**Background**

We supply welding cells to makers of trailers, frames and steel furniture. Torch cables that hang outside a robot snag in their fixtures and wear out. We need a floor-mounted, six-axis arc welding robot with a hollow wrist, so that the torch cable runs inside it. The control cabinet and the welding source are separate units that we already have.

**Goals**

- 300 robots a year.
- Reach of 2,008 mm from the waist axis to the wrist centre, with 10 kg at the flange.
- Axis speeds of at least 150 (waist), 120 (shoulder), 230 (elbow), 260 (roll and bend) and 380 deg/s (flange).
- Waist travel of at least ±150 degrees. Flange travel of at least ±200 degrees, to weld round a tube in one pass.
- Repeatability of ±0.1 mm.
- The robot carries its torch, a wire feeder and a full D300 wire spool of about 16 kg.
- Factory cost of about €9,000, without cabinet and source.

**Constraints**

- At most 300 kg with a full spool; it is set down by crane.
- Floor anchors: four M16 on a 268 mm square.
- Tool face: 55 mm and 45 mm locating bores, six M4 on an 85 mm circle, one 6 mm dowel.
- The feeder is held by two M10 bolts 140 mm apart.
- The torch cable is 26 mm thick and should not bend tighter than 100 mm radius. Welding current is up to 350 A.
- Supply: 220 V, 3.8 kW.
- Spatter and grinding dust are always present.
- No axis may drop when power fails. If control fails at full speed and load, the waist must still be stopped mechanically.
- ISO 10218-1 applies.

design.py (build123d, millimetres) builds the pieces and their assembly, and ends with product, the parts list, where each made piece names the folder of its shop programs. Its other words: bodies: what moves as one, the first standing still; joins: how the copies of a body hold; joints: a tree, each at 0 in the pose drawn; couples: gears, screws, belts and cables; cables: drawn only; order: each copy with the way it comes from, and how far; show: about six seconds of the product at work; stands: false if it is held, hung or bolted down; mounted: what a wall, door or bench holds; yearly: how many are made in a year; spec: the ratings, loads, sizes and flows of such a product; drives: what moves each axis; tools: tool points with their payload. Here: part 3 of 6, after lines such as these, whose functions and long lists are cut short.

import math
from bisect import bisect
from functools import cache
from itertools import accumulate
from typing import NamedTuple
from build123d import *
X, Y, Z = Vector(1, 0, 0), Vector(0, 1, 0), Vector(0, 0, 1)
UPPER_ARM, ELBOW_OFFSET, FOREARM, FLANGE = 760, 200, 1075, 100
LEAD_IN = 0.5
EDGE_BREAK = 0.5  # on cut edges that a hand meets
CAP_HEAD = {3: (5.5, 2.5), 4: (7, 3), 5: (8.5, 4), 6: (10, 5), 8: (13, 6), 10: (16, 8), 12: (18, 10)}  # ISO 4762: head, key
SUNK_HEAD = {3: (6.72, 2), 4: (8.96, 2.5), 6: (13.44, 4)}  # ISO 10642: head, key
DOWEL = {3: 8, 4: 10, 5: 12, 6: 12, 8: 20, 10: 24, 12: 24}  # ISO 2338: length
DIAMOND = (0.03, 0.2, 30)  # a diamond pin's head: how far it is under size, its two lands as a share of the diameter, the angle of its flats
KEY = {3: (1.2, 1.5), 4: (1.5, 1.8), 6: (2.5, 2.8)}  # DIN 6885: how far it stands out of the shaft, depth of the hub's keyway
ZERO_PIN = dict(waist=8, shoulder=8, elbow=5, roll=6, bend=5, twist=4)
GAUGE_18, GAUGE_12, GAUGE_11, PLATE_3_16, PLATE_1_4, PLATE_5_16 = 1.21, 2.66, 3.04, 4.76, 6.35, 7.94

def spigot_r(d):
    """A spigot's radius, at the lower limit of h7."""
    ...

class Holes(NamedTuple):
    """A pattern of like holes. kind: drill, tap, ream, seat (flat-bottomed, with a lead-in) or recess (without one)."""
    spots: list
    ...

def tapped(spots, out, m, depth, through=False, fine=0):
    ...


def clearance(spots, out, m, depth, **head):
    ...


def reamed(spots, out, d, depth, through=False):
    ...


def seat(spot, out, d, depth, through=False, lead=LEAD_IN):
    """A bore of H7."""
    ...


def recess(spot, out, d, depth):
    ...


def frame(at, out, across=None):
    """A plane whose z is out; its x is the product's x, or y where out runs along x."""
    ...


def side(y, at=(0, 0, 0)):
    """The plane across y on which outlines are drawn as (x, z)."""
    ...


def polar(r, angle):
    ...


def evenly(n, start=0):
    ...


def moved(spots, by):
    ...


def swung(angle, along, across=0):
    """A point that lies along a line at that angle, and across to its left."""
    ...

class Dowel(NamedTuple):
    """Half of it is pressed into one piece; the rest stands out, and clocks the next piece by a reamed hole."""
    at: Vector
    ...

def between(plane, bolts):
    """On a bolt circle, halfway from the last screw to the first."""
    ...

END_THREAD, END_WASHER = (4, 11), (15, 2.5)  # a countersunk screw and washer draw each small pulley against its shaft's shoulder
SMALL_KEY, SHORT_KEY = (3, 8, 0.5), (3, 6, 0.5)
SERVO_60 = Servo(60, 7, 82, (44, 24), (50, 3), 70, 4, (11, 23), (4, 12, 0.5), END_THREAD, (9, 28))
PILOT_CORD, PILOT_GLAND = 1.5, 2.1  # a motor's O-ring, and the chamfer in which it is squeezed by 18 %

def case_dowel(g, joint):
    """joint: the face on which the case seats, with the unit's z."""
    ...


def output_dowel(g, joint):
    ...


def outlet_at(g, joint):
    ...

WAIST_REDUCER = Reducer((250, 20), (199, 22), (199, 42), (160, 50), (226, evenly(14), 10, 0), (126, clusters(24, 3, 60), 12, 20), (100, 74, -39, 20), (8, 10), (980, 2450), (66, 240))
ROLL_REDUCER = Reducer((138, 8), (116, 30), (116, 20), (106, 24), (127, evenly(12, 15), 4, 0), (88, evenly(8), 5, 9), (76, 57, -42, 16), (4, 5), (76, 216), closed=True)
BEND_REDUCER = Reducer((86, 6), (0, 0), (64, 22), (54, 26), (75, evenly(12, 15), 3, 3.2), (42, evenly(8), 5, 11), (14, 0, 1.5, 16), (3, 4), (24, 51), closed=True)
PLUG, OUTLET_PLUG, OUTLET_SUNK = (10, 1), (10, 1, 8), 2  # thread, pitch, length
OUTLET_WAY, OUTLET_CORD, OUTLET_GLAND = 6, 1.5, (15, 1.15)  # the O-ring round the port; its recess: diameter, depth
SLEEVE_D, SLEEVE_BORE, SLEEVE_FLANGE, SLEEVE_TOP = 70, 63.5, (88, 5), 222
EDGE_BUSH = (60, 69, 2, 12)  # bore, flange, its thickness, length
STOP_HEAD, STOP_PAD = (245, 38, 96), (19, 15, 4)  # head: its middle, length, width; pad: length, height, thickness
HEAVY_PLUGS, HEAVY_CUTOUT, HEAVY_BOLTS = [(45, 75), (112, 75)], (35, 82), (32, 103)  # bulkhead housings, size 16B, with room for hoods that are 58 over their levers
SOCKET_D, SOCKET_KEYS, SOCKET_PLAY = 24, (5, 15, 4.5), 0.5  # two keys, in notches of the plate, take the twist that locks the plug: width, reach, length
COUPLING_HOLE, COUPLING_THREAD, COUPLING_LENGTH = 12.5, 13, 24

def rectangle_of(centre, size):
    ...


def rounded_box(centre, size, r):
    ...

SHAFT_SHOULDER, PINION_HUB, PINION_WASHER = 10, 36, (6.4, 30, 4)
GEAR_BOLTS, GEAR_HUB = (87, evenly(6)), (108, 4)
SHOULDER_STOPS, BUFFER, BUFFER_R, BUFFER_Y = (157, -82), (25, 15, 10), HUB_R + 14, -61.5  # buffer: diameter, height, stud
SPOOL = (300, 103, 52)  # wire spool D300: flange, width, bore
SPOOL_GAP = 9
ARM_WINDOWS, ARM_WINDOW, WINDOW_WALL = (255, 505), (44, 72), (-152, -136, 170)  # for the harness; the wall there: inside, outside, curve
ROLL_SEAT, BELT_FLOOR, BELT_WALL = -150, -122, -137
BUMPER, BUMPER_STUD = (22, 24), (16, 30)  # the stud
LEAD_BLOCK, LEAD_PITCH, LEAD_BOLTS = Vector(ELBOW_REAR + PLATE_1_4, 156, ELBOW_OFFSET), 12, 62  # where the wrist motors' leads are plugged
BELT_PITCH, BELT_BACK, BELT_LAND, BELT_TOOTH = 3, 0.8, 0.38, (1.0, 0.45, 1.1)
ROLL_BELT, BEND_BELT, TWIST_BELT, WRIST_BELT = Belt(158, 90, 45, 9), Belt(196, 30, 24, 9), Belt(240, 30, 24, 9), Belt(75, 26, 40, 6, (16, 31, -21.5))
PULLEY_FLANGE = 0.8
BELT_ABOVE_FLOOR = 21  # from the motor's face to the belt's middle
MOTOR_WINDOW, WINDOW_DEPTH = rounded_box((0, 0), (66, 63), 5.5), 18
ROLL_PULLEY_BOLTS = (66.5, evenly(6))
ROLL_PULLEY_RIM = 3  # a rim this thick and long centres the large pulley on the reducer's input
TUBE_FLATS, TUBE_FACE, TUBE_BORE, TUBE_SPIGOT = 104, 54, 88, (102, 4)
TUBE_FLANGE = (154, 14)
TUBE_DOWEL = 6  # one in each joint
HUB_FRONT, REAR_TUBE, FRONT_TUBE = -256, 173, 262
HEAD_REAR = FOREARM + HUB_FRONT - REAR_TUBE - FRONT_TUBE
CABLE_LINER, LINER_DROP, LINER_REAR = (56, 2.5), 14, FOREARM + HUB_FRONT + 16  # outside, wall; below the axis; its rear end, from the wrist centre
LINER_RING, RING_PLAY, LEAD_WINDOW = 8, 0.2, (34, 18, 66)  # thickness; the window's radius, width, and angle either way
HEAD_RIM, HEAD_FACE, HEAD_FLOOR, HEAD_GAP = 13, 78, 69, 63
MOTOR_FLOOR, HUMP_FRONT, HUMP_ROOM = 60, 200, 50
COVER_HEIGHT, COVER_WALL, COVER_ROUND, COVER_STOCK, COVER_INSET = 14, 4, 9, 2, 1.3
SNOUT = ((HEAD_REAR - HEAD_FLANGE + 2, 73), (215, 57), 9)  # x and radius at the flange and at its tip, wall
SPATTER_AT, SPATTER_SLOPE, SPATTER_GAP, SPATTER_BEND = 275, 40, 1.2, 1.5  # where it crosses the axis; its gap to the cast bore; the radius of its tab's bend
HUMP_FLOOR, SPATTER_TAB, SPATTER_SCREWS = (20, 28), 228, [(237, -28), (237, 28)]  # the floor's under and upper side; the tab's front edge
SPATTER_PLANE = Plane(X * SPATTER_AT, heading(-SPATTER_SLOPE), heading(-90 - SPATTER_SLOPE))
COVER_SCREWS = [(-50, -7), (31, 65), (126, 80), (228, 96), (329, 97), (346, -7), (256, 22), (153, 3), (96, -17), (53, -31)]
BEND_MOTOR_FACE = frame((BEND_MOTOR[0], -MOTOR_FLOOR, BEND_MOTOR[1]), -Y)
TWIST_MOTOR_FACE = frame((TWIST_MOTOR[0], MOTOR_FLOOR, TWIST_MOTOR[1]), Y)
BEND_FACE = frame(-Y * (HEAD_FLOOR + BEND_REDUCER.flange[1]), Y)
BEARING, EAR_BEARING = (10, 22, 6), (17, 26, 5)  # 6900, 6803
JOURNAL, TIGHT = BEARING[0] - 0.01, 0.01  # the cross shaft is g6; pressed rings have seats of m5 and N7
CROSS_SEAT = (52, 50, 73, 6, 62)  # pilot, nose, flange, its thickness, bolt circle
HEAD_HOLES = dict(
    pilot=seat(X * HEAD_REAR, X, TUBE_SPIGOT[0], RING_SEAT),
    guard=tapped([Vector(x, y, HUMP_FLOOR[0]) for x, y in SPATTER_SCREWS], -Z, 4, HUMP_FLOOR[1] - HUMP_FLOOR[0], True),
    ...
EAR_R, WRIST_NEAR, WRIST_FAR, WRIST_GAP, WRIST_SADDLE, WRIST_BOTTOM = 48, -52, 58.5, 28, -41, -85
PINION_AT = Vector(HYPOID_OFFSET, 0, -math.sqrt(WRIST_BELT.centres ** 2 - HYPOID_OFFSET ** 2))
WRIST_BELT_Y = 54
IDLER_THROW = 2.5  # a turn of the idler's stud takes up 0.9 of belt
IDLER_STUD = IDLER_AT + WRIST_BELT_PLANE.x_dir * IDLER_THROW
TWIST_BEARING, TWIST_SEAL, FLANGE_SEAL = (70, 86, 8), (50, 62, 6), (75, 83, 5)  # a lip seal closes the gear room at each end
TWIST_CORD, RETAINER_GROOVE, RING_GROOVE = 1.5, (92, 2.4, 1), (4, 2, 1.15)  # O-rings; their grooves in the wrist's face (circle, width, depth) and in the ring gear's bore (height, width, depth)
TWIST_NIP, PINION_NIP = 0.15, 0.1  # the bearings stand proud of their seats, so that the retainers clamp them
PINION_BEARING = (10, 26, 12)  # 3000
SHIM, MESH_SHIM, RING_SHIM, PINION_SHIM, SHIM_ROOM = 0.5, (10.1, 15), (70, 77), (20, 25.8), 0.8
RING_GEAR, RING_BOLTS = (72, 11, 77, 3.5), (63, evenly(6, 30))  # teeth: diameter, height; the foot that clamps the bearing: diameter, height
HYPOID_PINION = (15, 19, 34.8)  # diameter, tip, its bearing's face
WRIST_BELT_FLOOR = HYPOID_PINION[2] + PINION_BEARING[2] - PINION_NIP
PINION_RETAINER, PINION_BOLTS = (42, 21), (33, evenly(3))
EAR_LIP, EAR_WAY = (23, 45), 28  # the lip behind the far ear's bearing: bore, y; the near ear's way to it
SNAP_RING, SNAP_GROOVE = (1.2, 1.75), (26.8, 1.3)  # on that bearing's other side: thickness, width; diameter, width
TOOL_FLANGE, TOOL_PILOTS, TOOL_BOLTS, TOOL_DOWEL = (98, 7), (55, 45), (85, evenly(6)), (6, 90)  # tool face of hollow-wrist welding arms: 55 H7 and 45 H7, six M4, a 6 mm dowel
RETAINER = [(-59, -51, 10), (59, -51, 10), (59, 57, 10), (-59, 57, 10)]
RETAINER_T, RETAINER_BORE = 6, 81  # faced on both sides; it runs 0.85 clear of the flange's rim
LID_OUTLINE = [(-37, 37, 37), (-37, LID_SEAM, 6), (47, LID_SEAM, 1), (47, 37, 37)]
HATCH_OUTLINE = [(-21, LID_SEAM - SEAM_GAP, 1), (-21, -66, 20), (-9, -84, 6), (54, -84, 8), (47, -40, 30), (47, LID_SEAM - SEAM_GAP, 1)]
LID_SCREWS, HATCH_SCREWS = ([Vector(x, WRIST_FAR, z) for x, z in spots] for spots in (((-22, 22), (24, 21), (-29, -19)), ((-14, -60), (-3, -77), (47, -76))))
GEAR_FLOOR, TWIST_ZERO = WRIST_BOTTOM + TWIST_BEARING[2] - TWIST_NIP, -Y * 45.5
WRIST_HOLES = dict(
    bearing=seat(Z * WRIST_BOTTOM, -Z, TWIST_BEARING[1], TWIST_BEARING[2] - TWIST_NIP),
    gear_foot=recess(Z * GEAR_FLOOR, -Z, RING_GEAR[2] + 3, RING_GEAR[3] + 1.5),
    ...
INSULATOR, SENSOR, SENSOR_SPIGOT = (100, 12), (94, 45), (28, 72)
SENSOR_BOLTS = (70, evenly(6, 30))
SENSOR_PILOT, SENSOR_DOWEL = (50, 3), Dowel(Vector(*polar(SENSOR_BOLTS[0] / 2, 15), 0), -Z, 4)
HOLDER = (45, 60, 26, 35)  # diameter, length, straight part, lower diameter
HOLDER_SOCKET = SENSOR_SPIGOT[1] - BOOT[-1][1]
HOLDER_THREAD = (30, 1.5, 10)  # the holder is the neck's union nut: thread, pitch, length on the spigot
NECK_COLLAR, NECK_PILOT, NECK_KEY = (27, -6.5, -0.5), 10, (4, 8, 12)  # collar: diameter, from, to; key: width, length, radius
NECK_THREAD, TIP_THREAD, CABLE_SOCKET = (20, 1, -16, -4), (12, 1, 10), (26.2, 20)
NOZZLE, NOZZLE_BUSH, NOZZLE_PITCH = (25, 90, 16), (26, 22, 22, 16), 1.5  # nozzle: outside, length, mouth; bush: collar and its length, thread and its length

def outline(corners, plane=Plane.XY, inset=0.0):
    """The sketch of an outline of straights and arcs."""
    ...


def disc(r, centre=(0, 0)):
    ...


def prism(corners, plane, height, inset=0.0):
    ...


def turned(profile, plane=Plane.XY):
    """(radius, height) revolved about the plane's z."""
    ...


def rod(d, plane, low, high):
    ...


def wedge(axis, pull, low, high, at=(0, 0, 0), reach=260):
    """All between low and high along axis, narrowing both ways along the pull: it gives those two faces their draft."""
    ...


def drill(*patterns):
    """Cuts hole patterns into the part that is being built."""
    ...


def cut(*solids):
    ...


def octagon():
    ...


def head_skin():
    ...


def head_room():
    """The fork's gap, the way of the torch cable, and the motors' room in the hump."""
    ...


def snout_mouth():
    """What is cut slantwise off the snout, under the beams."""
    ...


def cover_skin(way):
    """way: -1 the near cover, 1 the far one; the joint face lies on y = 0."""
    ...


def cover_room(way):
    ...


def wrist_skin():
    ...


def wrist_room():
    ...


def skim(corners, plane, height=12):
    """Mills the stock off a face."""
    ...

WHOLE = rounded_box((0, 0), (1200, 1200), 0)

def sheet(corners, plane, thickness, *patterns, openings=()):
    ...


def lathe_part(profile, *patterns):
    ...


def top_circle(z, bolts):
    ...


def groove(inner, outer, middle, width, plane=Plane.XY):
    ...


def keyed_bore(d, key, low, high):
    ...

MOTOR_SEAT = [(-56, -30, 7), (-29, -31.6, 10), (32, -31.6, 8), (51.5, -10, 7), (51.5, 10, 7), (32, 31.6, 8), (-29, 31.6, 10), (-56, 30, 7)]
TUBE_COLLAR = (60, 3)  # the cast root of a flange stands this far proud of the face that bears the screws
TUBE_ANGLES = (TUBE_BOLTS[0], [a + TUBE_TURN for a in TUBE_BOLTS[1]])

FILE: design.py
def tube_end(spigot):
    """A flange's section, with its joint face on z = 0 and the tube above."""
    (r, t), (pilot, length), bore = (TUBE_FLANGE[0] / 2, TUBE_FLANGE[1]), TUBE_SPIGOT, TUBE_BORE / 2
    male = spigot_r(pilot) - 0.01
    joint = [(bore, -length), (male - LEAD_IN, -length), (male, LEAD_IN - length), (male, 0)] if spigot else [(bore, length + 1), (pilot / 2, length + 1), (pilot / 2, LEAD_IN), (pilot / 2 + LEAD_IN, 0)]
    return [*joint, (r - 1, 0), (r, 1), (r, t - EDGE_BREAK), (r - EDGE_BREAK, t), (bore, t)]


def tube_dowel(z, out):
    return Dowel(between(Plane.XY.offset(z), TUBE_ANGLES), out, TUBE_DOWEL)


def tube_holes(length, spigot):
    """The screws' holes in the rear and the front flange, and the dowels'."""
    front = clearance(top_circle(length, TUBE_ANGLES), Z, 6, TUBE_FLANGE[1]) if spigot else tapped(top_circle(length, TUBE_ANGLES), Z, 6, TUBE_FLANGE[1], True)
    return clearance(top_circle(0, TUBE_ANGLES), -Z, 6, TUBE_FLANGE[1]), front, tube_dowel(0, Z).slip(), tube_dowel(length, -Z).slip() if spigot else tube_dowel(length, Z).tight()


def forearm_tube(length, spigot):
    """The rear flange has a spigot; the front one a spigot, or a recess and threads."""
    with BuildPart() as tube:
        extrude(outline(octagon(), Plane.XY.offset(10)), length - 20)
        add(turned(tube_end(True)))
        add(turned([(r, length - z) for r, z in tube_end(spigot)]))
        collar = TUBE_FLANGE[1] + TUBE_COLLAR[1]
        for low, high in ((7, collar), (length - collar, length - 7)):
            add(rod(2 * TUBE_COLLAR[0], Plane.XY, 0, length) & wedge(Z, X, low, high))
        Hole(TUBE_BORE / 2)
        drill(*tube_holes(length, spigot))
    return tube.part


def make_rear_tube():
    return forearm_tube(REAR_TUBE, False)


def make_front_tube():
    return forearm_tube(FRONT_TUBE, True)


def kidney(radius, width, angle):
    """A curved slot that reaches that angle either way from +y."""
    end = [(*swung(90 - angle, radius + way * width / 2, -width / 2), width / 2) for way in (-1, 1)]
    inner, outer = ((0, r / math.cos(math.radians(angle)), r) for r in (radius - width / 2, radius + width / 2))
    return [inner, *end, outer, *((-u, v, r) for u, v, r in end[::-1])]


LINER_RING_D = TUBE_SPIGOT[0] - RING_PLAY
LINER_RING_HOLES = dict(
    liner=Holes([Vector(0, -LINER_DROP, LINER_RING)], Z, CABLE_LINER[0] + RING_PLAY, LINER_RING, through=True),
    screw=tapped([Vector(0, -LINER_RING_D / 2, LINER_RING / 2)], -Y, 4, LINER_RING_D / 2 - LINER_DROP - CABLE_LINER[0] / 2, True))


def make_liner_ring():
    return sheet(disc(LINER_RING_D / 2), Plane.XY, LINER_RING, *LINER_RING_HOLES.values(), openings=[kidney(*LEAD_WINDOW)])


SPATTER_SINE = math.sin(math.radians(SPATTER_SLOPE))
LINER_MOUTH = SPATTER_AT + LINER_DROP / math.tan(math.radians(SPATTER_SLOPE)) - 3  # on the liner's axis; it stands 3 out of the guard

def make_cable_liner():
    """Along x; its mouth is cut to the slope of the spatter guard."""
    d, wall = CABLE_LINER
    with BuildPart() as liner:
        with BuildSketch(Plane.YZ.offset(LINER_REAR)):
            Circle(d / 2)
            Circle(d / 2 - wall, mode=Mode.SUBTRACT)
        extrude(amount=LINER_MOUTH - d - LINER_REAR)
        split(bisect_by=Plane(X * LINER_MOUTH, z_dir=-SPATTER_PLANE.z_dir))
    return liner.part


def slanted(r, way):
    """The half axes of the guard's edge that clears a bore (way -1) or a tube (way 1) of that radius."""
    return r / SPATTER_SINE + way * GAUGE_18 / 2 / math.tan(math.radians(SPATTER_SLOPE)), r


SPATTER_RIM, SPATTER_HOLE, SPATTER_HOLE_AT = slanted(SNOUT[1][1] - SNOUT[2] - SPATTER_GAP, -1), slanted(CABLE_LINER[0] / 2 + 0.5, 1), LINER_DROP / SPATTER_SINE
SPATTER_KNEE, KNEE_REACH = (GAUGE_18 / 2 - HUMP_FLOOR[0]) / SPATTER_SINE, (SPATTER_BEND + GAUGE_18 / 2) * math.tan(math.radians(SPATTER_SLOPE / 2))
SPATTER_TOP = SPATTER_KNEE + KNEE_REACH  # where the slope meets the bend
TAB_HALF = SPATTER_RIM[1] * math.sqrt(1 - (SPATTER_TOP / SPATTER_RIM[0]) ** 2)
SPATTER_HOLES = clearance(moved(HEAD_HOLES["guard"].spots, -Z * GAUGE_18), -Z, 4, GAUGE_18)


def make_spatter_guard():
    on_slope = lambda u, up: tuple(SPATTER_PLANE.from_local_coords((u, 0, -up)))[::2]
    half, lean = GAUGE_18 / 2, GAUGE_18 / 2 * math.tan(math.radians(SPATTER_SLOPE / 2))
    tab = [(SPATTER_TAB, HUMP_FLOOR[0], 0), (*on_slope(SPATTER_KNEE - lean, half), SPATTER_BEND + GAUGE_18), (*on_slope(SPATTER_TOP, half), 0),
           (*on_slope(SPATTER_TOP, -half), 0), (*on_slope(SPATTER_KNEE + lean, -half), SPATTER_BEND), (SPATTER_TAB, HUMP_FLOOR[0] - GAUGE_18, 0)]
    with BuildPart() as guard:
        with BuildSketch(SPATTER_PLANE):
            Ellipse(*SPATTER_RIM)
            split(bisect_by=Plane.YZ.offset(SPATTER_TOP))
            with Locations((SPATTER_HOLE_AT, 0)):
                Ellipse(*SPATTER_HOLE, mode=Mode.SUBTRACT)
        extrude(amount=half, both=True)
        extrude(outline(tab, side(0)), TAB_HALF, both=True)
        drill(SPATTER_HOLES)
    return guard.part


BEND_SEAT_D, CROSS_SEAT_D = BEND_REDUCER.flange[0] + 2, CROSS_SEAT[2] + 4


def make_forearm_head():
    with BuildPart() as head:
        add(head_skin())
        cut(head_room(), snout_mouth())
        skim(WHOLE, frame(X * HEAD_REAR, X))
        for way, d, motor in ((-1, BEND_SEAT_D, BEND_MOTOR_FACE), (1, CROSS_SEAT_D, TWIST_MOTOR_FACE)):
            skim(rounded_box((140, 0), (500, 300), 0), frame(Y * way * HEAD_FACE, Y * way))
            skim(disc(d / 2), frame(Y * way * HEAD_FLOOR, Y * way))
            skim(MOTOR_SEAT, motor, 20)
            skim(MOTOR_WINDOW, motor, HUMP_ROOM - MOTOR_FLOOR - 1)
        drill(*HEAD_HOLES.values())
    return head.part


COVER_SEAT = 5


def cover_holes(way):
    return clearance([Vector(x, way * COVER_HEIGHT, z) for x, z in COVER_SCREWS], Y * way, 4, COVER_HEIGHT, counterbore=(8, COVER_HEIGHT - COVER_SEAT))


def side_cover(way):
    with BuildPart() as cover:
        add(cover_skin(way))
        cut(cover_room(way))
        skim(WHOLE, frame((0, 0, 0), -Y * way))
        drill(cover_holes(way))
    return cover.part


def make_near_cover():
    return side_cover(-1)


def make_far_cover():
    return side_cover(1)


def round_circles(*circles):
    """The outline that is drawn tight round circles (centre, radius), given anticlockwise in x and z."""
    centres = [(Vector(c.X, c.Z), r) for c, r in circles]
    sides = [(b - a).normalized().rotate(Axis.Z, -math.degrees(math.acos((ra - rb) / (b - a).length))) for (a, ra), (b, rb) in zip(centres, centres[1:] + centres[:1])]
    corners = [(c + (before + after) * (r / (1 + before.dot(after))), r) for (c, r), before, after in zip(centres, sides[-1:] + sides, sides)]
    return [(p.X, p.Y, r) for p, r in corners]


BELT_ROOM = round_circles((Vector(), 26), (PINION_AT, PINION_RETAINER[0] / 2 + 1), (IDLER_STUD, WRIST_BELT.idler[0] / 2 + IDLER_THROW + 1))
EAR_BEARING_Y = EAR_LIP[1] - EAR_BEARING[2]


def make_wrist_body():
    with BuildPart() as wrist:
        add(wrist_skin())
        cut(wrist_room())
        skim(WHOLE, frame(Z * WRIST_BOTTOM, -Z))
        skim(WHOLE, side(WRIST_NEAR))
        skim(WHOLE, frame(Y * WRIST_FAR, Y))
        skim(rounded_box((0, 0), (200, 2 * WRIST_GAP), 0), frame(Z * WRIST_SADDLE, Z), 100)
        skim(BELT_ROOM, side(WRIST_FAR), WRIST_FAR - WRIST_BELT_FLOOR)
        groove(EAR_LIP[0], SNAP_GROOVE[0], EAR_BEARING_Y - SNAP_GROOVE[1] / 2, SNAP_GROOVE[1], frame((0, 0, 0), Y))
        circle, width, depth = RETAINER_GROOVE
        groove(circle - width, circle + width, WRIST_BOTTOM, 2 * depth)
        drill(*WRIST_HOLES.values())
    return wrist.part


LID_HOLES = dict(rim=clearance(moved(LID_SCREWS, Y * GAUGE_12), Y, 3, GAUGE_12, countersink=SUNK_HEAD[3][0]), shaft=Holes([Y * (WRIST_FAR + GAUGE_12)], Y, CROSS_SEAT[1] + 1, GAUGE_12, through=True))
HATCH_HOLES, LID_FACE = LID_HOLES["rim"]._replace(spots=moved(HATCH_SCREWS, Y * GAUGE_12)), side(WRIST_FAR + GAUGE_12)


def make_wrist_lid():
    return sheet(LID_OUTLINE, LID_FACE, GAUGE_12, *LID_HOLES.values())


def make_belt_hatch():
    return sheet(HATCH_OUTLINE, LID_FACE, GAUGE_12, HATCH_HOLES)


PINION_RETAINER_HOLES = dict(
    screws=clearance(top_circle(GAUGE_12, PINION_BOLTS), Z, 3, GAUGE_12, countersink=SUNK_HEAD[3][0]),
    bore=Holes([Z * GAUGE_12], Z, PINION_RETAINER[1], GAUGE_12, through=True))


def make_pinion_retainer():
    """Clamps the pinion's bearing on its shim, so that the thrust of the mesh finds no play."""
    return sheet(disc(PINION_RETAINER[0] / 2), Plane.XY, GAUGE_12, *PINION_RETAINER_HOLES.values())


RETAINER_FACE = WRIST_BOTTOM - TWIST_NIP - RETAINER_T
RETAINER_HOLES = dict(
    screws=clearance(moved(WRIST_HOLES["retainer"].spots, Z * (RETAINER_FACE - WRIST_BOTTOM)), -Z, 4, RETAINER_T, countersink=SUNK_HEAD[4][0]),
    zero=reamed([TWIST_ZERO + Z * RETAINER_FACE], -Z, ZERO_PIN["twist"], 3),
    seal=seat(Z * RETAINER_FACE, -Z, *FLANGE_SEAL[1:], lead=0.3),
    bore=Holes([Z * RETAINER_FACE], -Z, RETAINER_BORE, RETAINER_T, through=True))


def make_bearing_retainer():
    """Clamps the outer ring of the flange's bearing, and carries the seal below it."""
    return sheet(RETAINER, frame(Z * RETAINER_FACE, Z), RETAINER_T, *RETAINER_HOLES.values())


BEARING_Z = FLANGE + WRIST_BOTTOM - TWIST_NIP
RING_Z, NECK_Z, RING_REGISTER = BEARING_Z + TWIST_BEARING[2], FLANGE + WRIST_SADDLE + 1, 1  # the ring gear's register centres its shim
NECK_ROOT_Z = RING_Z + SHIM - RING_REGISTER - SHIM_ROOM
FLANGE_OUTSIDE = [(TOOL_FLANGE[0] / 2 - LEAD_IN, 0), (TOOL_FLANGE[0] / 2, LEAD_IN), (TOOL_FLANGE[0] / 2, TOOL_FLANGE[1] + 1), (FLANGE_SEAL[0] / 2, TOOL_FLANGE[1] + 1), (FLANGE_SEAL[0] / 2, BEARING_Z - 1.5),
                  (FLANGE_SEAL[0] / 2 - LEAD_IN, BEARING_Z), (TWIST_BEARING[0] / 2, BEARING_Z), (TWIST_BEARING[0] / 2, NECK_ROOT_Z - LEAD_IN), (TWIST_BEARING[0] / 2 - LEAD_IN, NECK_ROOT_Z),
                  (TWIST_SEAL[0] / 2, NECK_ROOT_Z), (TWIST_SEAL[0] / 2, NECK_Z - 2), (TWIST_SEAL[0] / 2 - 0.7, NECK_Z)]
FLANGE_BORE = [(TOOL_PILOTS[1] / 2, NECK_Z), (TOOL_PILOTS[1] / 2, 4), (TOOL_PILOTS[0] / 2, 4), (TOOL_PILOTS[0] / 2, LEAD_IN), (TOOL_PILOTS[0] / 2 + LEAD_IN, 0)]
DOWEL_AT = Vector(*polar(TOOL_BOLTS[0] / 2, TOOL_DOWEL[1]), 0)
FLANGE_HOLES = dict(
    tool=tapped(top_circle(0, TOOL_BOLTS), -Z, 4, TOOL_FLANGE[1] + 1, True),
    dowel=Holes([DOWEL_AT], -Z, TOOL_DOWEL[0] - 0.02, TOOL_FLANGE[1] + 1, "ream", True),
    zero=reamed([TWIST_ZERO], -Z, ZERO_PIN["twist"], TOOL_FLANGE[1] + 1, True),
    ring=clearance(top_circle(0, RING_BOLTS), -Z, 3, RING_Z - 1, counterbore=(6, 4)))


def make_tool_flange():
    """The hollow last axis: its crossed roller bearing is clamped between a shoulder and the ring gear."""
    return lathe_part(FLANGE_OUTSIDE + FLANGE_BORE, *FLANGE_HOLES.values())


SEAT_NOSE, SEAT_LIP = WRIST_FAR + 0.5 - HEAD_FLOOR, CROSS_SEAT[3] - 1.5
CROSS_SEAT_OUTSIDE = [(CROSS_SEAT[1] / 2, SEAT_NOSE), (CROSS_SEAT[1] / 2, HEAD_GAP - HEAD_FLOOR - 0.5), (CROSS_SEAT[0] / 2 - LEAD_IN, HEAD_GAP - HEAD_FLOOR - 0.5), (spigot_r(CROSS_SEAT[0]), HEAD_GAP - HEAD_FLOOR),
                      (spigot_r(CROSS_SEAT[0]), 0), (CROSS_SEAT[2] / 2, 0), (CROSS_SEAT[2] / 2, CROSS_SEAT[3])]
CROSS_SEAT_BORE = [(9, CROSS_SEAT[3]), (9, SEAT_LIP), ((BEARING[1] - TIGHT) / 2, SEAT_LIP), ((BEARING[1] - TIGHT) / 2, SEAT_NOSE + LEAD_IN), (BEARING[1] / 2 + LEAD_IN, SEAT_NOSE)]
CROSS_SEAT_HOLES = clearance(top_circle(CROSS_SEAT[3], (CROSS_SEAT[4], evenly(4, 45))), Z, 4, CROSS_SEAT[3], countersink=SUNK_HEAD[4][0])


def make_bearing_seat():
    """Carries the cross shaft, which bears the far ear of the wrist and passes the twist drive into it."""
    return lathe_part(CROSS_SEAT_OUTSIDE + CROSS_SEAT_BORE, CROSS_SEAT_HOLES)


def pulley_half(width):
    return width / 2 + 0.3 + PULLEY_FLANGE


OUTER_BELT_Y = MOTOR_FLOOR + BELT_ABOVE_FLOOR
SHAFT_END = 0.3  # a shaft ends this far below its end washer
CROSS_START, CROSS_END = EAR_BEARING_Y + 1, OUTER_BELT_Y + pulley_half(TWIST_BELT.width) - END_WASHER[1] - SHAFT_END
CROSS_LENGTH, CROSS_BEARINGS = CROSS_END - CROSS_START, HEAD_FLOOR + SEAT_LIP - 2 * BEARING[2]
CROSS_COLLAR = (13, WRIST_BELT_Y + pulley_half(WRIST_BELT.width) + 0.5 - CROSS_START, CROSS_BEARINGS - CROSS_START)  # diameter, from, to
CROSS_KEYS, CROSS_KEYSEAT = (WRIST_BELT_Y - CROSS_START, CROSS_LENGTH - SMALL_KEY[2] - SMALL_KEY[1] / 2), BEARING[0] / 2 + KEY[3][0] - SMALL_KEY[0]  # their middles; their floor
CROSS_PROFILE = [(JOURNAL / 2 - 1, 0), (JOURNAL / 2, 2), (JOURNAL / 2, CROSS_COLLAR[1]), (CROSS_COLLAR[0] / 2, CROSS_COLLAR[1]), (CROSS_COLLAR[0] / 2, CROSS_COLLAR[2]), (JOURNAL / 2, CROSS_COLLAR[2]),
                 (JOURNAL / 2, CROSS_LENGTH - 0.3), (JOURNAL / 2 - 0.3, CROSS_LENGTH)]
CROSS_HOLE = tapped([Z * CROSS_LENGTH], Z, *END_THREAD)


def key_plan(middle, width, length):
    return rounded_box((0, middle), (width, length), width / 2)


def make_cross_shaft():
    with BuildPart() as shaft:
        add(turned([(0, 0), *CROSS_PROFILE, (0, CROSS_LENGTH)]))
        for middle in CROSS_KEYS:
            skim(key_plan(middle, *SMALL_KEY[:2]), frame(X * CROSS_KEYSEAT, X))
        drill(CROSS_HOLE)
    return shaft.part


LINER = (TOOL_PILOTS[1] - 0.3, 40, NECK_Z + 1)  # outside, bore, height
INSULATOR_OUTSIDE = [(INSULATOR[0] / 2, -INSULATOR[1]), (INSULATOR[0] / 2, 0), (spigot_r(TOOL_PILOTS[0]), 0), (spigot_r(TOOL_PILOTS[0]), 3 - LEAD_IN), (spigot_r(TOOL_PILOTS[0]) - LEAD_IN, 3),
                     (LINER[0] / 2, 3), (LINER[0] / 2, LINER[2] - LEAD_IN), (LINER[0] / 2 - LEAD_IN, LINER[2])]
INSULATOR_BORE = [(LINER[1] / 2 + 1.2, LINER[2]), (LINER[1] / 2, LINER[2] - 4), (LINER[1] / 2, -INSULATOR[1])]
INSULATOR_HOLES = dict(
    flange=clearance(moved(FLANGE_HOLES["tool"].spots, -Z * INSULATOR[1]), -Z, 4, INSULATOR[1], counterbore=(8, 7)),
    sensor=tapped(top_circle(-INSULATOR[1], SENSOR_BOLTS), -Z, 4, INSULATOR[1], True),
    pilot=seat(-Z * INSULATOR[1], -Z, SENSOR_PILOT[0], SENSOR_PILOT[1] + 0.5),
    sensor_dowel=SENSOR_DOWEL._replace(at=SENSOR_DOWEL.at - Z * INSULATOR[1]).tight(),
    dowel=reamed([DOWEL_AT], Z, TOOL_DOWEL[0] + 0.02, 5))


def make_insulator():
    """Keeps the welding current off the robot: it lines the flange's bore, and no screw reaches from the flange to the sensor."""
    return lathe_part(INSULATOR_OUTSIDE + INSULATOR_BORE, *INSULATOR_HOLES.values())


HOLDER_OUTSIDE = [(HOLDER[3] / 2, -HOLDER[1]), (HOLDER[0] / 2, -HOLDER[2]), (HOLDER[0] / 2, -1), (HOLDER[0] / 2 - 1, 0)]
HOLDER_TAP, HOLDER_SHOULDER = tapped([Vector()], Z, HOLDER_THREAD[0], HOLDER_SOCKET + 2, fine=HOLDER_THREAD[1]), NECK_COLLAR[1] - HOLDER_SOCKET
HOLDER_BORE = [(HOLDER_TAP.core / 2, 0), (HOLDER_TAP.core / 2, HOLDER_SHOULDER), (NECK_THREAD[0] / 2 + 0.5, HOLDER_SHOULDER), (NECK_THREAD[0] / 2 + 0.5, -HOLDER[1])]
HOLDER_SCREWS = [(Vector(*polar(1, a)), -8) for a in evenly(3, 30)]


def make_torch_holder():
    """A union nut: it draws the neck's cone into the sensor, and three set screws lock it."""
    with BuildPart() as holder:
        add(turned(HOLDER_OUTSIDE + HOLDER_BORE))
        cut(rod(HOLDER_TAP.d, Plane.XY, -HOLDER_TAP.depth, 0))
        for way, z in HOLDER_SCREWS:
            cut(rod(6, Plane(Z * z, z_dir=way), 0, HOLDER[0]))
    return holder.part


NOZZLE_TAP = tapped([Vector()], -Z, NOZZLE_BUSH[2], NOZZLE_BUSH[3] + 3, fine=NOZZLE_PITCH)
NOZZLE_OUTSIDE = [(NOZZLE[0] / 2, 0), (NOZZLE[0] / 2, NOZZLE[1] - 34), (NOZZLE[2] / 2 + 1.5, NOZZLE[1])]
NOZZLE_BORE = [(NOZZLE[2] / 2, NOZZLE[1]), (NOZZLE[2] / 2, 48), (NOZZLE_TAP.core / 2, 38), (NOZZLE_TAP.core / 2, 0)]


def make_gas_nozzle():
    with BuildPart() as nozzle:
        add(turned(NOZZLE_OUTSIDE + NOZZLE_BORE))
        cut(rod(NOZZLE_TAP.d, Plane.XY, 0, NOZZLE_TAP.depth))
    return nozzle.part


# ================================================================ bought pieces
def hexagon(across_flats, low, high):
    corners = [(*polar(across_flats / math.sqrt(3), a), 0) for a in evenly(6)]
    return prism(corners, Plane.XY.offset(low), high - low)


def shank(m, length):
    tip = min(0.12 * m, 0.6)
    return [(0, -length), (m / 2 - tip, -length), (m / 2, tip - length)]


@cache
def make_screw(standard, m, length):
    with BuildPart() as screw:
        if standard == "ISO4762":
            head, key = CAP_HEAD[m]
            add(turned([*shank(m, length), (m / 2, 0), (head / 2, 0), (head / 2, 0.9 * m), (0.45 * head, m), (0, m)]))
            cut(hexagon(key, 0.45 * m, m))
        elif standard == "ISO10642":
            head, key = SUNK_HEAD[m]
            add(turned([*shank(m, length), (m / 2, (m - head) / 2), (head / 2, 0), (0, 0)]))
            cut(hexagon(key, -0.44 * m, 0))
        elif standard == "ISO4026":
            add(turned([*shank(m, length), (m / 2, 0), (0, 0)]))
            cut(hexagon(m / 2, -0.39 * length, 0))
        else:
            add(turned([*shank(m, length), (m / 2, 0), (0, 0)]))
            add(hexagon(1.6 * m, 0, 0.64 * m))
    return screw.part


def make_nut(m, across_flats, height):
    with BuildPart() as nut:
        add(hexagon(across_flats, 0, height))
        Hole(m / 2)
    return nut.part


def make_ring(bore, outside, width):
    """A washer, or one ring of a bearing."""
    return lathe_part([(bore / 2, 0.3), (bore / 2 + 0.3, 0), (outside / 2 - 0.3, 0), (outside / 2, 0.3), (outside / 2, width - 0.3), (outside / 2 - 0.3, width), (bore / 2 + 0.3, width), (bore / 2, width - 0.3)])


def race_split(bore, outside):
    return round(bore + 0.32 * (outside - bore), 1)


def make_inner_ring(bore, outside, width):
    return make_ring(bore, race_split(bore, outside), width)


def make_outer_ring(bore, outside, width):
    return make_ring(race_split(bore, outside) + 0.4, outside, width)


def make_shim(bore, outside):
    return lathe_part([(bore / 2, 0), (outside / 2, 0), (outside / 2, SHIM), (bore / 2, SHIM)])


def make_end_washer():
    d, thickness = END_WASHER
    return sheet(disc(d / 2), Plane.XY, thickness, clearance([Z * thickness], Z, END_THREAD[0], thickness, countersink=SUNK_HEAD[4][0]))


def make_shaft_seal(bore, outside, width):
    """As sold: its rubber coat is 0.3 larger than the seat."""
    r, big = bore / 2, outside / 2 + 0.15
    return lathe_part([(r + 1, 0), (big, 0), (big, width), (big - 1.5, width), (big - 1.5, 1.5), (r + 2.5, 1.5), (r + 2, 0.85 * width), (r + 0.8, 0.85 * width), (r - 0.2, 0.65 * width), (r + 1, 0.3 * width)])


def make_o_ring(r, cord, z):
    with BuildPart() as ring:
        with BuildSketch(Plane.XZ):
            with Locations((r, z)):
                Circle(cord / 2)
        revolve(axis=Axis.Z)
    return ring.part


def make_push_plug(d):
    """As moulded: its ribs are 0.2 larger than the hole."""
    return lathe_part([(0, -5), (d / 2 - 0.5, -5), (d / 2 + 0.1, -4), (d / 2 + 0.1, 0), (d / 2 + 1, 0), (d / 2 + 1, 1), (0, 1)])


def make_end_cap():
    """As sold: its rubber coat is 0.3 larger than the seat."""
    r = EAR_BEARING[1] / 2 + 0.15
    return lathe_part([(0, 0), (r, 0), (r, 4), (r - 1.5, 4), (r - 1.5, 1.5), (0, 1.5)])


def make_taper_plug(d, _, length):
    return make_screw("ISO4026", d, length)


def make_grease_plug():
    with BuildPart() as plug:
        add(turned([*shank(PLUG[0], 8), (PLUG[0] / 2, 0), (7, 0), (7, 3), (0, 3)]))
        cut(hexagon(5, -2, 3))
    return plug.part


def make_bumper():
    d, height = BUMPER
    with BuildPart() as bumper:
        add(turned([*shank(*BUMPER_STUD), (BUMPER_STUD[0] / 2, 0), (d / 2, 0), (d / 2, height - 3), (d / 2 - 3, height), (0, height)]))
        cut(hexagon(8, height - 6, height))
    return bumper.part


def make_buffer():
    d, height, stud = BUFFER
    return lathe_part([*shank(6, stud), (3, 0), (d / 2, 0), (d / 2, height - 2), (d / 2 - 2, height), (0, height)])


def make_stop_pad():
    with BuildPart() as pad:
        extrude(outline(rounded_box((0, 0), STOP_PAD[:2], 2)), STOP_PAD[2])
    return pad.part


@cache
def make_dowel(d):
    r, length, lead = d / 2, DOWEL[d], d / 10
    return lathe_part([(0, 0), (r - lead, 0), (r, lead), (r, length - lead), (r - lead, length), (0, length)])


@cache
def make_diamond_pin(d, shank):
    """The upper half is relieved along x: its two lands clock the next piece, and give way by 0.12 toward and away from the pilot."""
    (under, land, angle), r, length, lead = DIAMOND, shank / 2, DOWEL[d], d / 10
    head, half = (d - under) / 2, land * d / 2
    waist = half + head * math.tan(math.radians(angle))
    with BuildPart() as pin:
        add(turned([(0, 0), (r - lead, 0), (r, lead), (r, length / 2), (head, length / 2), (head, length - lead), (head - lead, length), (0, length)]))
        for way in (1, -1):
            skim([(way * u, v, 0) for u, v in ((half, -head), (waist, 0), (half, head), (d, head), (d, -head))], Plane.XY.offset(length / 2), length)
    return pin.part


def keyed_end(d, key, thread, end, way=1):
    """Gives a bought shaft its key, on +x, and the thread in its end."""
    width, length, back = key
    extrude(outline(key_plan(end - way * (back + length / 2), width - 0.02, length), frame(X * (d / 2 - 1), X)), 1 + KEY[width][0])
    cut(rod(thread[0], frame(Z * end, Z * way), -thread[1], 0))


def servo_rooms(s):
    """From the flange's face back: where the rotor's drum and the brake lie, and the bore of both."""
    return (-s.flange - 0.08 * s.body, -0.66 * s.body), (-0.72 * s.body, -0.94 * s.body), 0.56 * s.frame, 0.78 * s.frame


def servo_plugs(s):
    """Where the power and brake lead, and the encoder lead, leave the motor."""
    power = -s.body + s.plug[0] if s.large else -s.body - 0.3 * s.cap[1]
    return Vector(s.plug[1], 0, power), Vector(s.plug[1] - (16 if s.large else 0), 0, -s.body - (0.5 if s.large else 0.72) * s.cap[1])


def make_servo_case(s):
    """The flange's face lies on z = 0 and the shaft points up."""
    half, notch = s.frame / 2, s.pcd / math.sqrt(8) - CAP_HEAD[s.screw][0] / 2 - 2
    drum, brake, stator_bore, brake_bore = servo_rooms(s)
    quarter = [(half, -notch + 2, 2), (half, notch - 2, 2), (notch, notch, 3)]
    ribbed = [(*tuple(Vector(u, v).rotate(Axis.Z, a))[:2], r) for a in evenly(4) for u, v, r in quarter]
    with BuildPart() as case:
        extrude(outline(rounded_box((0, 0), (s.frame, s.frame), 0.1 * s.frame), Plane.XY.offset(-s.flange)), s.flange)
        extrude(outline(ribbed, Plane.XY.offset(-s.body)), s.body - s.flange)
        add(turned([(0, 0), (spigot_r(s.pilot[0]), 0), (spigot_r(s.pilot[0]), s.pilot[1] - LEAD_IN), (s.pilot[0] / 2 - LEAD_IN, s.pilot[1]), (0, s.pilot[1])]))
        d, length = s.cap
        add(turned([(0, -s.body), (d / 2, -s.body), (d / 2, 4 - s.body - length), (d / 2 - 4, -s.body - length), (0, -s.body - length)]))
        for plug, size in zip(servo_plugs(s), (s.plug[0], 0.8 * s.plug[0])):
            add(rod(size, frame(plug, X), d / 2 - 3 - plug.X, 0))
        cut(rod(stator_bore, Plane.XY, drum[1], drum[0]), rod(brake_bore, Plane.XY, brake[1], brake[0]), rod(d - 8, Plane.XY, 3 - s.body - length, -s.body - 2))
        cut(rod(s.shaft[0] + 0.1, Plane.XY, -s.body - 3, 0), rod(s.shaft[0] + 4.1, Plane.XY, -0.1, s.pilot[1]))
        drill(clearance(top_circle(0, (s.pcd, evenly(4, 45))), Z, s.screw, s.flange - 2))
    return case.part


def make_servo_rotor(s):
    (d, length), (drum, _, stator_bore, _) = s.shaft, servo_rooms(s)
    with BuildPart() as rotor:
        add(turned([(0, -s.body - 12), (d / 2, -s.body - 12), (d / 2, length - LEAD_IN), (d / 2 - LEAD_IN, length), (0, length)]))
        add(rod(stator_bore - 1.6, Plane.XY, drum[1] + 0.5, drum[0] - 0.5))
        add(rod(d + 4, Plane.XY, 0, SHAFT_SHOULDER))
        keyed_end(d, s.key, s.end, length)
    return rotor.part


def make_servo_o_ring(s):
    """Lies in the corner of pilot and flange."""
    inset = PILOT_GLAND * (1 - math.sqrt(0.5))
    return make_o_ring(s.pilot[0] / 2 + inset, PILOT_CORD, inset)


def make_servo_brake(s):
    _, (top, bottom), _, bore = servo_rooms(s)
    r = s.shaft[0] / 2 + 1
    return lathe_part([(r, bottom), (bore / 2, bottom), (bore / 2, top - 8), (bore / 2 - 5, top - 8), (bore / 2 - 5, top - 2), (r, top - 2)])


def make_servo_encoder(s):
    r, top = s.cap[0] / 2 - 4, -s.body - 2
    return lathe_part([(s.shaft[0] / 2 + 0.5, top), (r - 3, top), (r - 3, top - 0.6 * s.cap[1]), (0, top - 0.6 * s.cap[1]), (0, top - 11), (s.shaft[0] / 2 + 0.5, top - 11)])


def case_holes(g):
    pcd, angles, m, sunk = g.case_bolts
    z, out = (0, -Z) if g is BEND_REDUCER else (g.flange[1], Z)
    return clearance(top_circle(z, (pcd, angles)), out, m, g.flange[1] - 2, counterbore=(CAP_HEAD[m][0] + 0.5, sunk) if sunk else ())


def output_holes(g):
    return tapped(top_circle(g.output[1], g.output_bolts[:2]), Z, *g.output_bolts[2:])


def own_dowels(g):
    return case_dowel(g, Plane.XY.offset(0 if g.pilot[0] else g.flange[1])), output_dowel(g, Plane.XY.offset(g.output[1]))


def input_holes(g):
    return tapped(top_circle(g.shaft[2], GEAR_BOLTS), -Z, 6, 12) if g is WAIST_REDUCER else tapped(top_circle(g.shaft[2], ROLL_PULLEY_BOLTS), -Z, 3, 8)


def waist_of(g):
    """The input's diameter inside the unit, and the lower end of the output."""
    return (g.shaft[1] + 8, 2) if g is ROLL_REDUCER else (g.shaft[0], 6) if g is BEND_REDUCER else (g.shaft[0], -g.pilot[1])


def make_reducer_case(g):
    (inner, floor), top = waist_of(g), max(g.flange[1], g.nose[1])
    with BuildPart() as case:
        add(rod(g.flange[0], Plane.XY, 0, g.flange[1]))
        if g.pilot[0]:
            r, length = spigot_r(g.pilot[0]), g.pilot[1]
            add(turned([(0, 0), (r, 0), (r, -3), (r - 2, -3), (r - 2, -6.6), (r, -6.6), (r, 1 - length), (r - 1, -length), (0, -length)]))
        if g.nose[0]:
            r = spigot_r(g.nose[0])
            add(turned([(0, 1), (r, 1), (r, top - 1), (r - 1, top), (0, top)]))
        cut(rod(g.output[0] - 10 + 0.2, Plane.XY, floor - 0.3, top), rod(g.output[0] + 0.2, Plane.XY, top - 12.3, top), rod(inner + 0.2, Plane.XY, -100, top))
        drill(case_holes(g), own_dowels(g)[0].tight())
    return case.part


def make_reducer_o_ring(g):
    """Lies in the groove of the pilot, squeezed by a fifth."""
    return make_o_ring(spigot_r(g.pilot[0]) - 0.75, 2.5, -4.8)


def make_reducer_output(g):
    (inner, floor), top, (d, high), end = waist_of(g), max(g.flange[1], g.nose[1]), g.output, g.shaft[3]
    r, through = spigot_r(d), {WAIST_REDUCER[0]: SLEEVE_D + 0.3, ROLL_REDUCER[0]: g.shaft[1]}.get(g.flange, 0)
    inside = [(through / 2, high), (through / 2, end + 0.1), (inner / 2 + 3.1, end + 0.1), (inner / 2 + 3.1, end - 4.1), (inner / 2 + 0.1, end - 4.1), (inner / 2 + 0.1, floor)]
    with BuildPart() as output:
        add(turned([(d / 2 - 5, floor), (d / 2 - 5, top - 12), (r, top - 12), (r, high - LEAD_IN), (r - LEAD_IN, high), *inside]))
        pin = own_dowels(g)[1]
        drill(output_holes(g), pin.slip() if g.closed else pin.tight())
        if g.outlet:  # the way begins behind the unit's seal
            port, behind = outlet_at(g, Plane.XY), top - 18
            drill(recess(port + Z * high, Z, *OUTLET_GLAND), Holes([port + Z * high], Z, OUTLET_WAY, high - behind + 2))
            cut(rod(OUTLET_WAY - 1, frame(port + Z * behind, port.normalized(), Z), 0, d))
    return output.part


def make_outlet_o_ring():
    """Lies in its recess, below the output's face."""
    return make_o_ring((OUTLET_GLAND[0] - OUTLET_CORD) / 2, OUTLET_CORD, -OUTLET_GLAND[1] / 2)


BEND_SHAFT_END = -CROSS_END - BEND_FACE.origin.Y


def make_reducer_input(g, motor=None):
    d, bore, low, high = g.shaft
    with BuildPart() as shaft:
        add(rod(waist_of(g)[0], Plane.XY, low, high))
        add(rod(waist_of(g)[0] + 6, Plane.XY, high - 4, high))
        if motor:
            keyed_bore(bore, motor.key[0], low, low + motor.shaft[1] - 7)
        elif bore:
            add(rod(2 * spigot_r(d), Plane.XY, low, -g.pilot[1] - 0.4))
            Hole(bore / 2)
            drill(input_holes(g))
        else:
            add(rod(JOURNAL, Plane.XY, BEND_SHAFT_END, low))
            keyed_end(BEARING[0], SMALL_KEY, END_THREAD, BEND_SHAFT_END, -1)
    return shaft.part


def belt_phase(belt, groove):
    """Where along the loop a tooth lies, when the driven pulley has a groove at that angle."""
    _, r, angle, *_ = belt.legs(belt.centres)[0]
    return (angle - math.radians(groove)) * r % BELT_PITCH


def driver_groove(belt, groove):
    (_, _, angle, run, _), (_, r, *_), *_ = belt.legs(belt.centres)
    return math.degrees(angle - (belt_phase(belt, groove) - run) % BELT_PITCH / r)


def belt_point(legs, s, h):
    """The point s along the loop, and h outside the pitch line."""
    s %= sum(run + wrap for *_, run, wrap in legs)
    for (centre, r, angle, run, wrap), (following, next_r, *_) in zip(legs, legs[1:] + legs[:1]):
        if s < run:
            return centre + Vector(swung(math.degrees(angle), r + h, -s))
        if s < run + wrap:
            return following + Vector(polar(next_r + h, math.degrees(angle - (s - run) / next_r)))
        s -= run + wrap


def make_belt(belt, groove=0):
    (root, tip, high), legs, phase = BELT_TOOTH, belt.legs(belt.centres), belt_phase(belt, groove)
    tooth = [(-root, 0), (-tip, high), (tip, high), (root, 0)]
    inside = [belt_point(legs, phase + k * BELT_PITCH + u, -BELT_LAND - v) for k in range(belt.teeth) for u, v in tooth]
    back, s = [], 0
    for *_, run, wrap in legs:
        start, *arc = [belt_point(legs, s + along, BELT_BACK) for along in (0, run, run + wrap / 2, run + wrap)]
        back += [Edge.make_line(start, arc[0]), Edge.make_three_point_arc(*arc)]
        s += run + wrap
    with BuildPart() as part:
        add(Solid.extrude(Plane.XY.offset(-belt.width / 2) * Face(Wire(back), [Wire.make_polygon(inside)]), Z * belt.width), clean=False)
    return part.part


# Pulleys' hubs: each step's diameter, and where it ends below the belt's middle
ROLL_PULLEY_HUB = ((ROLL_REDUCER.shaft[0] + 2 * ROLL_PULLEY_RIM, BELT_FLOOR + BELT_ABOVE_FLOOR - ROLL_SEAT + ROLL_REDUCER.shaft[2] + ROLL_PULLEY_RIM),)
MOTOR_HUB, INPUT_HUB = ((18, BELT_ABOVE_FLOOR - SHAFT_SHOULDER),), ((12.6, OUTER_BELT_Y - HEAD_FLOOR - SEAT_LIP),)

EAR_HUB, HYPOID_HUB = ((19.5, WRIST_BELT_Y - EAR_LIP[1]), (EAR_BEARING[0] + TIGHT, WRIST_BELT_Y - EAR_LIP[1] + EAR_BEARING[2])), ((15, WRIST_BELT_Y - WRIST_BELT_FLOOR - PINION_NIP),)


@cache
def make_pulley(teeth, width, bore, hub):
    """The belt's middle lies on z = 0, a groove and the keyway on +x."""
    r, half = teeth * BELT_PITCH / (2 * math.pi) - BELT_LAND - 0.03, pulley_half(width)
    groove = [(r, -1.12), (r - 1.25, -0.6), (r - 1.25, 0.6), (r, 1.12)]
    points = [polar(at, a + math.degrees(s / (r + BELT_LAND))) for a in evenly(teeth) for at, s in groove]
    with BuildPart() as pulley:
        extrude(Face(Wire.make_polygon(points)), half - PULLEY_FLANGE, both=True)
        for low in (-half, half - PULLEY_FLANGE):
            add(rod(2 * r + 2.6, Plane.XY, low, low + PULLEY_FLANGE))
        for d, length in hub:
            add(rod(d, Plane.XY, -length, 0))
        if hub is ROLL_PULLEY_HUB:
            drill(clearance(top_circle(half, ROLL_PULLEY_BOLTS), Z, 3, 2 * half + 2, counterbore=(6, 3.2)))
            drill(seat(-Z * hub[0][1], -Z, ROLL_REDUCER.shaft[0], ROLL_PULLEY_RIM))
            Hole(bore / 2)
        else:
            keyed_bore(bore, (SERVO_60.key if hub is MOTOR_HUB else SMALL_KEY)[0], -hub[-1][1], half)
            drill(seat(Z * half, Z, bore, 1) if hub is EAR_HUB else recess(Z * half, Z, END_WASHER[0] + 0.4, END_WASHER[1]))
    return pulley.part


def make_idler_stud():
    """The belt's middle lies on z = 0 and the roller's axis on z; the stud stands off it along +x."""
    floor, inside = WRIST_BELT_FLOOR - WRIST_BELT_Y, WRIST_GAP - WRIST_BELT_Y
    with BuildPart() as stud:
        add(turned([(0, floor), (6.5, floor), (6.5, -3.8), (3.5, -3.8), (3.5, 3.5), (0, 3.5)]))
        with Locations((IDLER_THROW, 0, floor)):
            add(turned([*shank(6, floor - inside + 8), (3, 0), (0, 0)]))
            cut(hexagon(3, inside - floor - 8, inside - floor - 4))
    return stud.part


def make_idler_roller():
    return make_ring(7.2, WRIST_BELT.idler[0], 7)


def make_key(width, length, _):
    with BuildPart() as key:
        extrude(outline(key_plan(0, width, length), frame(X * CROSS_KEYSEAT, X)), width)
    return key.part


def make_snap_ring():
    """As it lies in its groove, below z = 0."""
    (thickness, width), r = SNAP_RING, SNAP_GROOVE[0] / 2
    with BuildPart() as ring:
        with BuildSketch():
            Circle(r)
            Circle(r - width, mode=Mode.SUBTRACT)
            Rectangle(r, 8, align=(Align.MIN, Align.CENTER), mode=Mode.SUBTRACT)
        extrude(amount=-thickness)
    return ring.part


RING_HOLES, RING_ROOT = tapped(top_circle(-RING_REGISTER, RING_BOLTS), -Z, 3, 8), TWIST_SEAL[0] + 2 * RING_GROOVE[2]


def make_ring_gear():
    (d, high, foot, step), bore, register = RING_GEAR, TWIST_SEAL[0] / 2 + 0.01, TWIST_BEARING[0] / 2 - 0.05
    with BuildPart() as gear:
        add(turned([(bore, -RING_REGISTER), (register, -RING_REGISTER), (register, 0), (foot / 2, 0), (foot / 2, step), (d / 2, step), (d / 2, high), (30, high), (29, high - 2), (bore, high - 2)]))
        groove(TWIST_SEAL[0], RING_ROOT, *RING_GROOVE[:2])
        drill(RING_HOLES)
    return gear.part


PINION_END = WRIST_BELT_Y + pulley_half(WRIST_BELT.width) - END_WASHER[1] - SHIM_ROOM
PINION_KEY = PINION_END - SHORT_KEY[2] - SHORT_KEY[1] / 2


def make_hypoid_pinion():
    """Along z, with the wrist's middle plane at 0."""
    (d, tip, face), r = HYPOID_PINION, PINION_BEARING[0] / 2
    shoulder, seat_end = face - SHIM, face + PINION_BEARING[2] - 1
    with BuildPart() as pinion:
        add(turned([(0, tip), (d / 2 - 1, tip), (d / 2, tip + 3), (d / 2, shoulder), (r + TIGHT / 2, shoulder), (r + TIGHT / 2, seat_end), (JOURNAL / 2, seat_end), (JOURNAL / 2, PINION_END - 0.3), (r - 0.3, PINION_END), (0, PINION_END)]))
        skim(key_plan(PINION_KEY, *SHORT_KEY[:2]), frame(X * CROSS_KEYSEAT, X))
        cut(rod(END_THREAD[0], Plane.XY, PINION_END - END_THREAD[1], PINION_END))
    return pinion.part


def make_heavy_connector():
    """Bulkhead housing, size 16B, with an insert of 40 pins; the levers of the cable's hood catch its four pegs."""
    with BuildPart() as housing:
        extrude(outline(rounded_box((0, 0), (113, 43), 4)), 4)
        extrude(outline(rounded_box((0, 0), (93, 40), 5)), 25)
        extrude(outline(rounded_box((0, 0), (80, 33), 3), Plane.XY.offset(-16)), 16)
        for x in (-28, 28):
            add(rod(5, frame((x, 0, 17), Y), -25, 25))
        skim(rounded_box((0, 0), (84, 33), 3), Plane.XY.offset(12), 13)
        with Locations((0, 0, 12)):
            with GridLocations(7.5, 7, 10, 4):
                Cylinder(1.25, 10, align=(Align.CENTER, Align.CENTER, Align.MIN))
        drill(clearance([Vector(x, y, 4) for x, y in rectangle_of((0, 0), HEAVY_BOLTS[::-1])], Z, 4, 2))
    return housing.part


def make_welding_socket():
    width, reach, length = SOCKET_KEYS
    with BuildPart() as socket:
        add(turned([(0, -34), (8, -34), (8, -18), (SOCKET_D / 2, -18), (SOCKET_D / 2, 0), (19, 0), (19, 4), (16, 18), (0, 18)]))
        extrude(outline(rounded_box((0, 0), (width, 2 * reach), 0.5), Plane.XY.offset(-length)), length)
        cut(rod(13, Plane.XY, -8, 18))
    return socket.part


TERMINAL_T, TERMINAL_END, EARTH_WASHER = 0.8, 11.3, (5.3, 10, 1)


def make_ring_terminal():
    """The wire leaves along +x."""
    with BuildPart() as terminal:
        with BuildSketch():
            Circle(4.75)
            Rectangle(7.1, 3.4, align=(Align.MIN, Align.CENTER))
            Circle(2.65, mode=Mode.SUBTRACT)
        extrude(amount=TERMINAL_T)
        add(turned([(1.2, 6.5), (2, 6.5), (2, TERMINAL_END), (1.2, TERMINAL_END)], frame(Z * 2.1, X)))
    return terminal.part


def make_coupling():
    """A quick coupling for a tube, held in a plate by a nut."""
    with BuildPart() as coupling:
        add(turned([(2, -COUPLING_LENGTH), (5, -COUPLING_LENGTH), (5, -COUPLING_THREAD), (6, -COUPLING_THREAD), (6, 0), (7, 0), (7, 12), (2, 12)]))
        add(hexagon(19, 0, 6))
        Hole(2)
    return coupling.part


def make_edge_bush():
    """Lines a mouth of the waist's sleeve; its flange lies on z = 0."""
    bore, flange, thickness, length = EDGE_BUSH
    section = [(bore / 2, -length, 0.5), (SLEEVE_BORE / 2 + 0.05, -length, 0.5), (SLEEVE_BORE / 2 + 0.05, 0, 0), (flange / 2, 0, 0), (flange / 2, thickness, 0.3), (bore / 2, thickness, 4)]
    with BuildPart() as bush:
        revolve(outline(section, Plane.XZ), Axis.Z)
    return bush.part


LEAD_BLOCK_SIZE, LEAD_HEIGHT, LEAD_PLUG = (4 * LEAD_PITCH + 2, 28, 20), 12, 28


def make_lead_block():
    """Four keyed couplings side by side along x; the leads run along y."""
    with BuildPart() as block:
        extrude(outline(rounded_box((0, 0), (LEAD_BOLTS + 12, 16), 4)), 4)
        extrude(outline(rounded_box((0, 0), LEAD_BLOCK_SIZE[:2], 2)), LEAD_BLOCK_SIZE[2])
        for k in range(4):
            add(rod(LEAD_PITCH - 1.5, frame(((k - 1.5) * LEAD_PITCH, 0, LEAD_HEIGHT), Y), -LEAD_PLUG, LEAD_PLUG))
        drill(clearance([Vector(way * LEAD_BOLTS / 2, 0, 4) for way in (-1, 1)], Z, 4, 2))
    return block.part


def make_harness_clamp(d, reach):
    """A lined band round the harness, on a post that is screwed in; z runs along the post."""
    ring = frame(Z * reach, Y)
    with BuildPart() as clamp:
        add(turned([*shank(6, 9), (3, 0), (4, 0), (4, reach), (0, reach)]))
        add(hexagon(10, 0, 8))
        add(rod(d + 7, ring, -9, 9))
        cut(rod(d, ring, -9, 9))
    return clamp.part


def make_grommet():
    """Lines a window of the upper arm; the window's middle lies on the y axis."""
    (inner, outer, curve), window, lip = WINDOW_WALL, rounded_box((0, 0), ARM_WINDOW, ARM_WINDOW[0] / 2), 2
    face, hollow = side(outer + lip), frame(Y * (inner - curve), Z)
    with BuildPart() as grommet:
        extrude(outline(window, face), 26)
        extrude(outline(window, face, -2.5), lip)
        add(prism(window, face, 26, -2.5) & rod(2 * curve, hollow, -60, 60))
        cut(rod(2 * (curve - lip), hollow, -60, 60), prism(window, face, 26, 3))
    return grommet.part


def make_spool_spindle():
    return lathe_part([(0, -24), (8, -24), (8, 0), (26, 0), (26, 2.5), (15, 2.5), (15, 112), (0, 112)])


def make_spool_drum():
    r = SPOOL[2] / 2 - 0.25
    return lathe_part([(15.1, 2.7), (52, 2.7), (52, SPOOL_GAP), (r, SPOOL_GAP), (r, SPOOL_GAP + SPOOL[1] - 2), (25, SPOOL_GAP + SPOOL[1] - 2), (25, SPOOL_GAP + SPOOL[1] + 14), (0, SPOOL_GAP + SPOOL[1] + 14), (0, 112.2), (15.1, 112.2)])


def make_spool():
    (d, width, bore), wire = SPOOL, 136
    return lathe_part([(bore / 2, 0), (d / 2 - 2, 0), (d / 2, 2), (d / 2, 6), (wire, 6), (wire, width - 6), (d / 2, width - 6), (d / 2, width - 2), (d / 2 - 2, width), (bore / 2, width)])


FEEDER_PORTS = dict(torch=Vector(2, 0, ELBOW_OFFSET), wire=Vector(218, 0, ELBOW_OFFSET), current=Vector(110, 52, 160), gas=Vector(140, 52, 160), control=Vector(80, 52, 160))
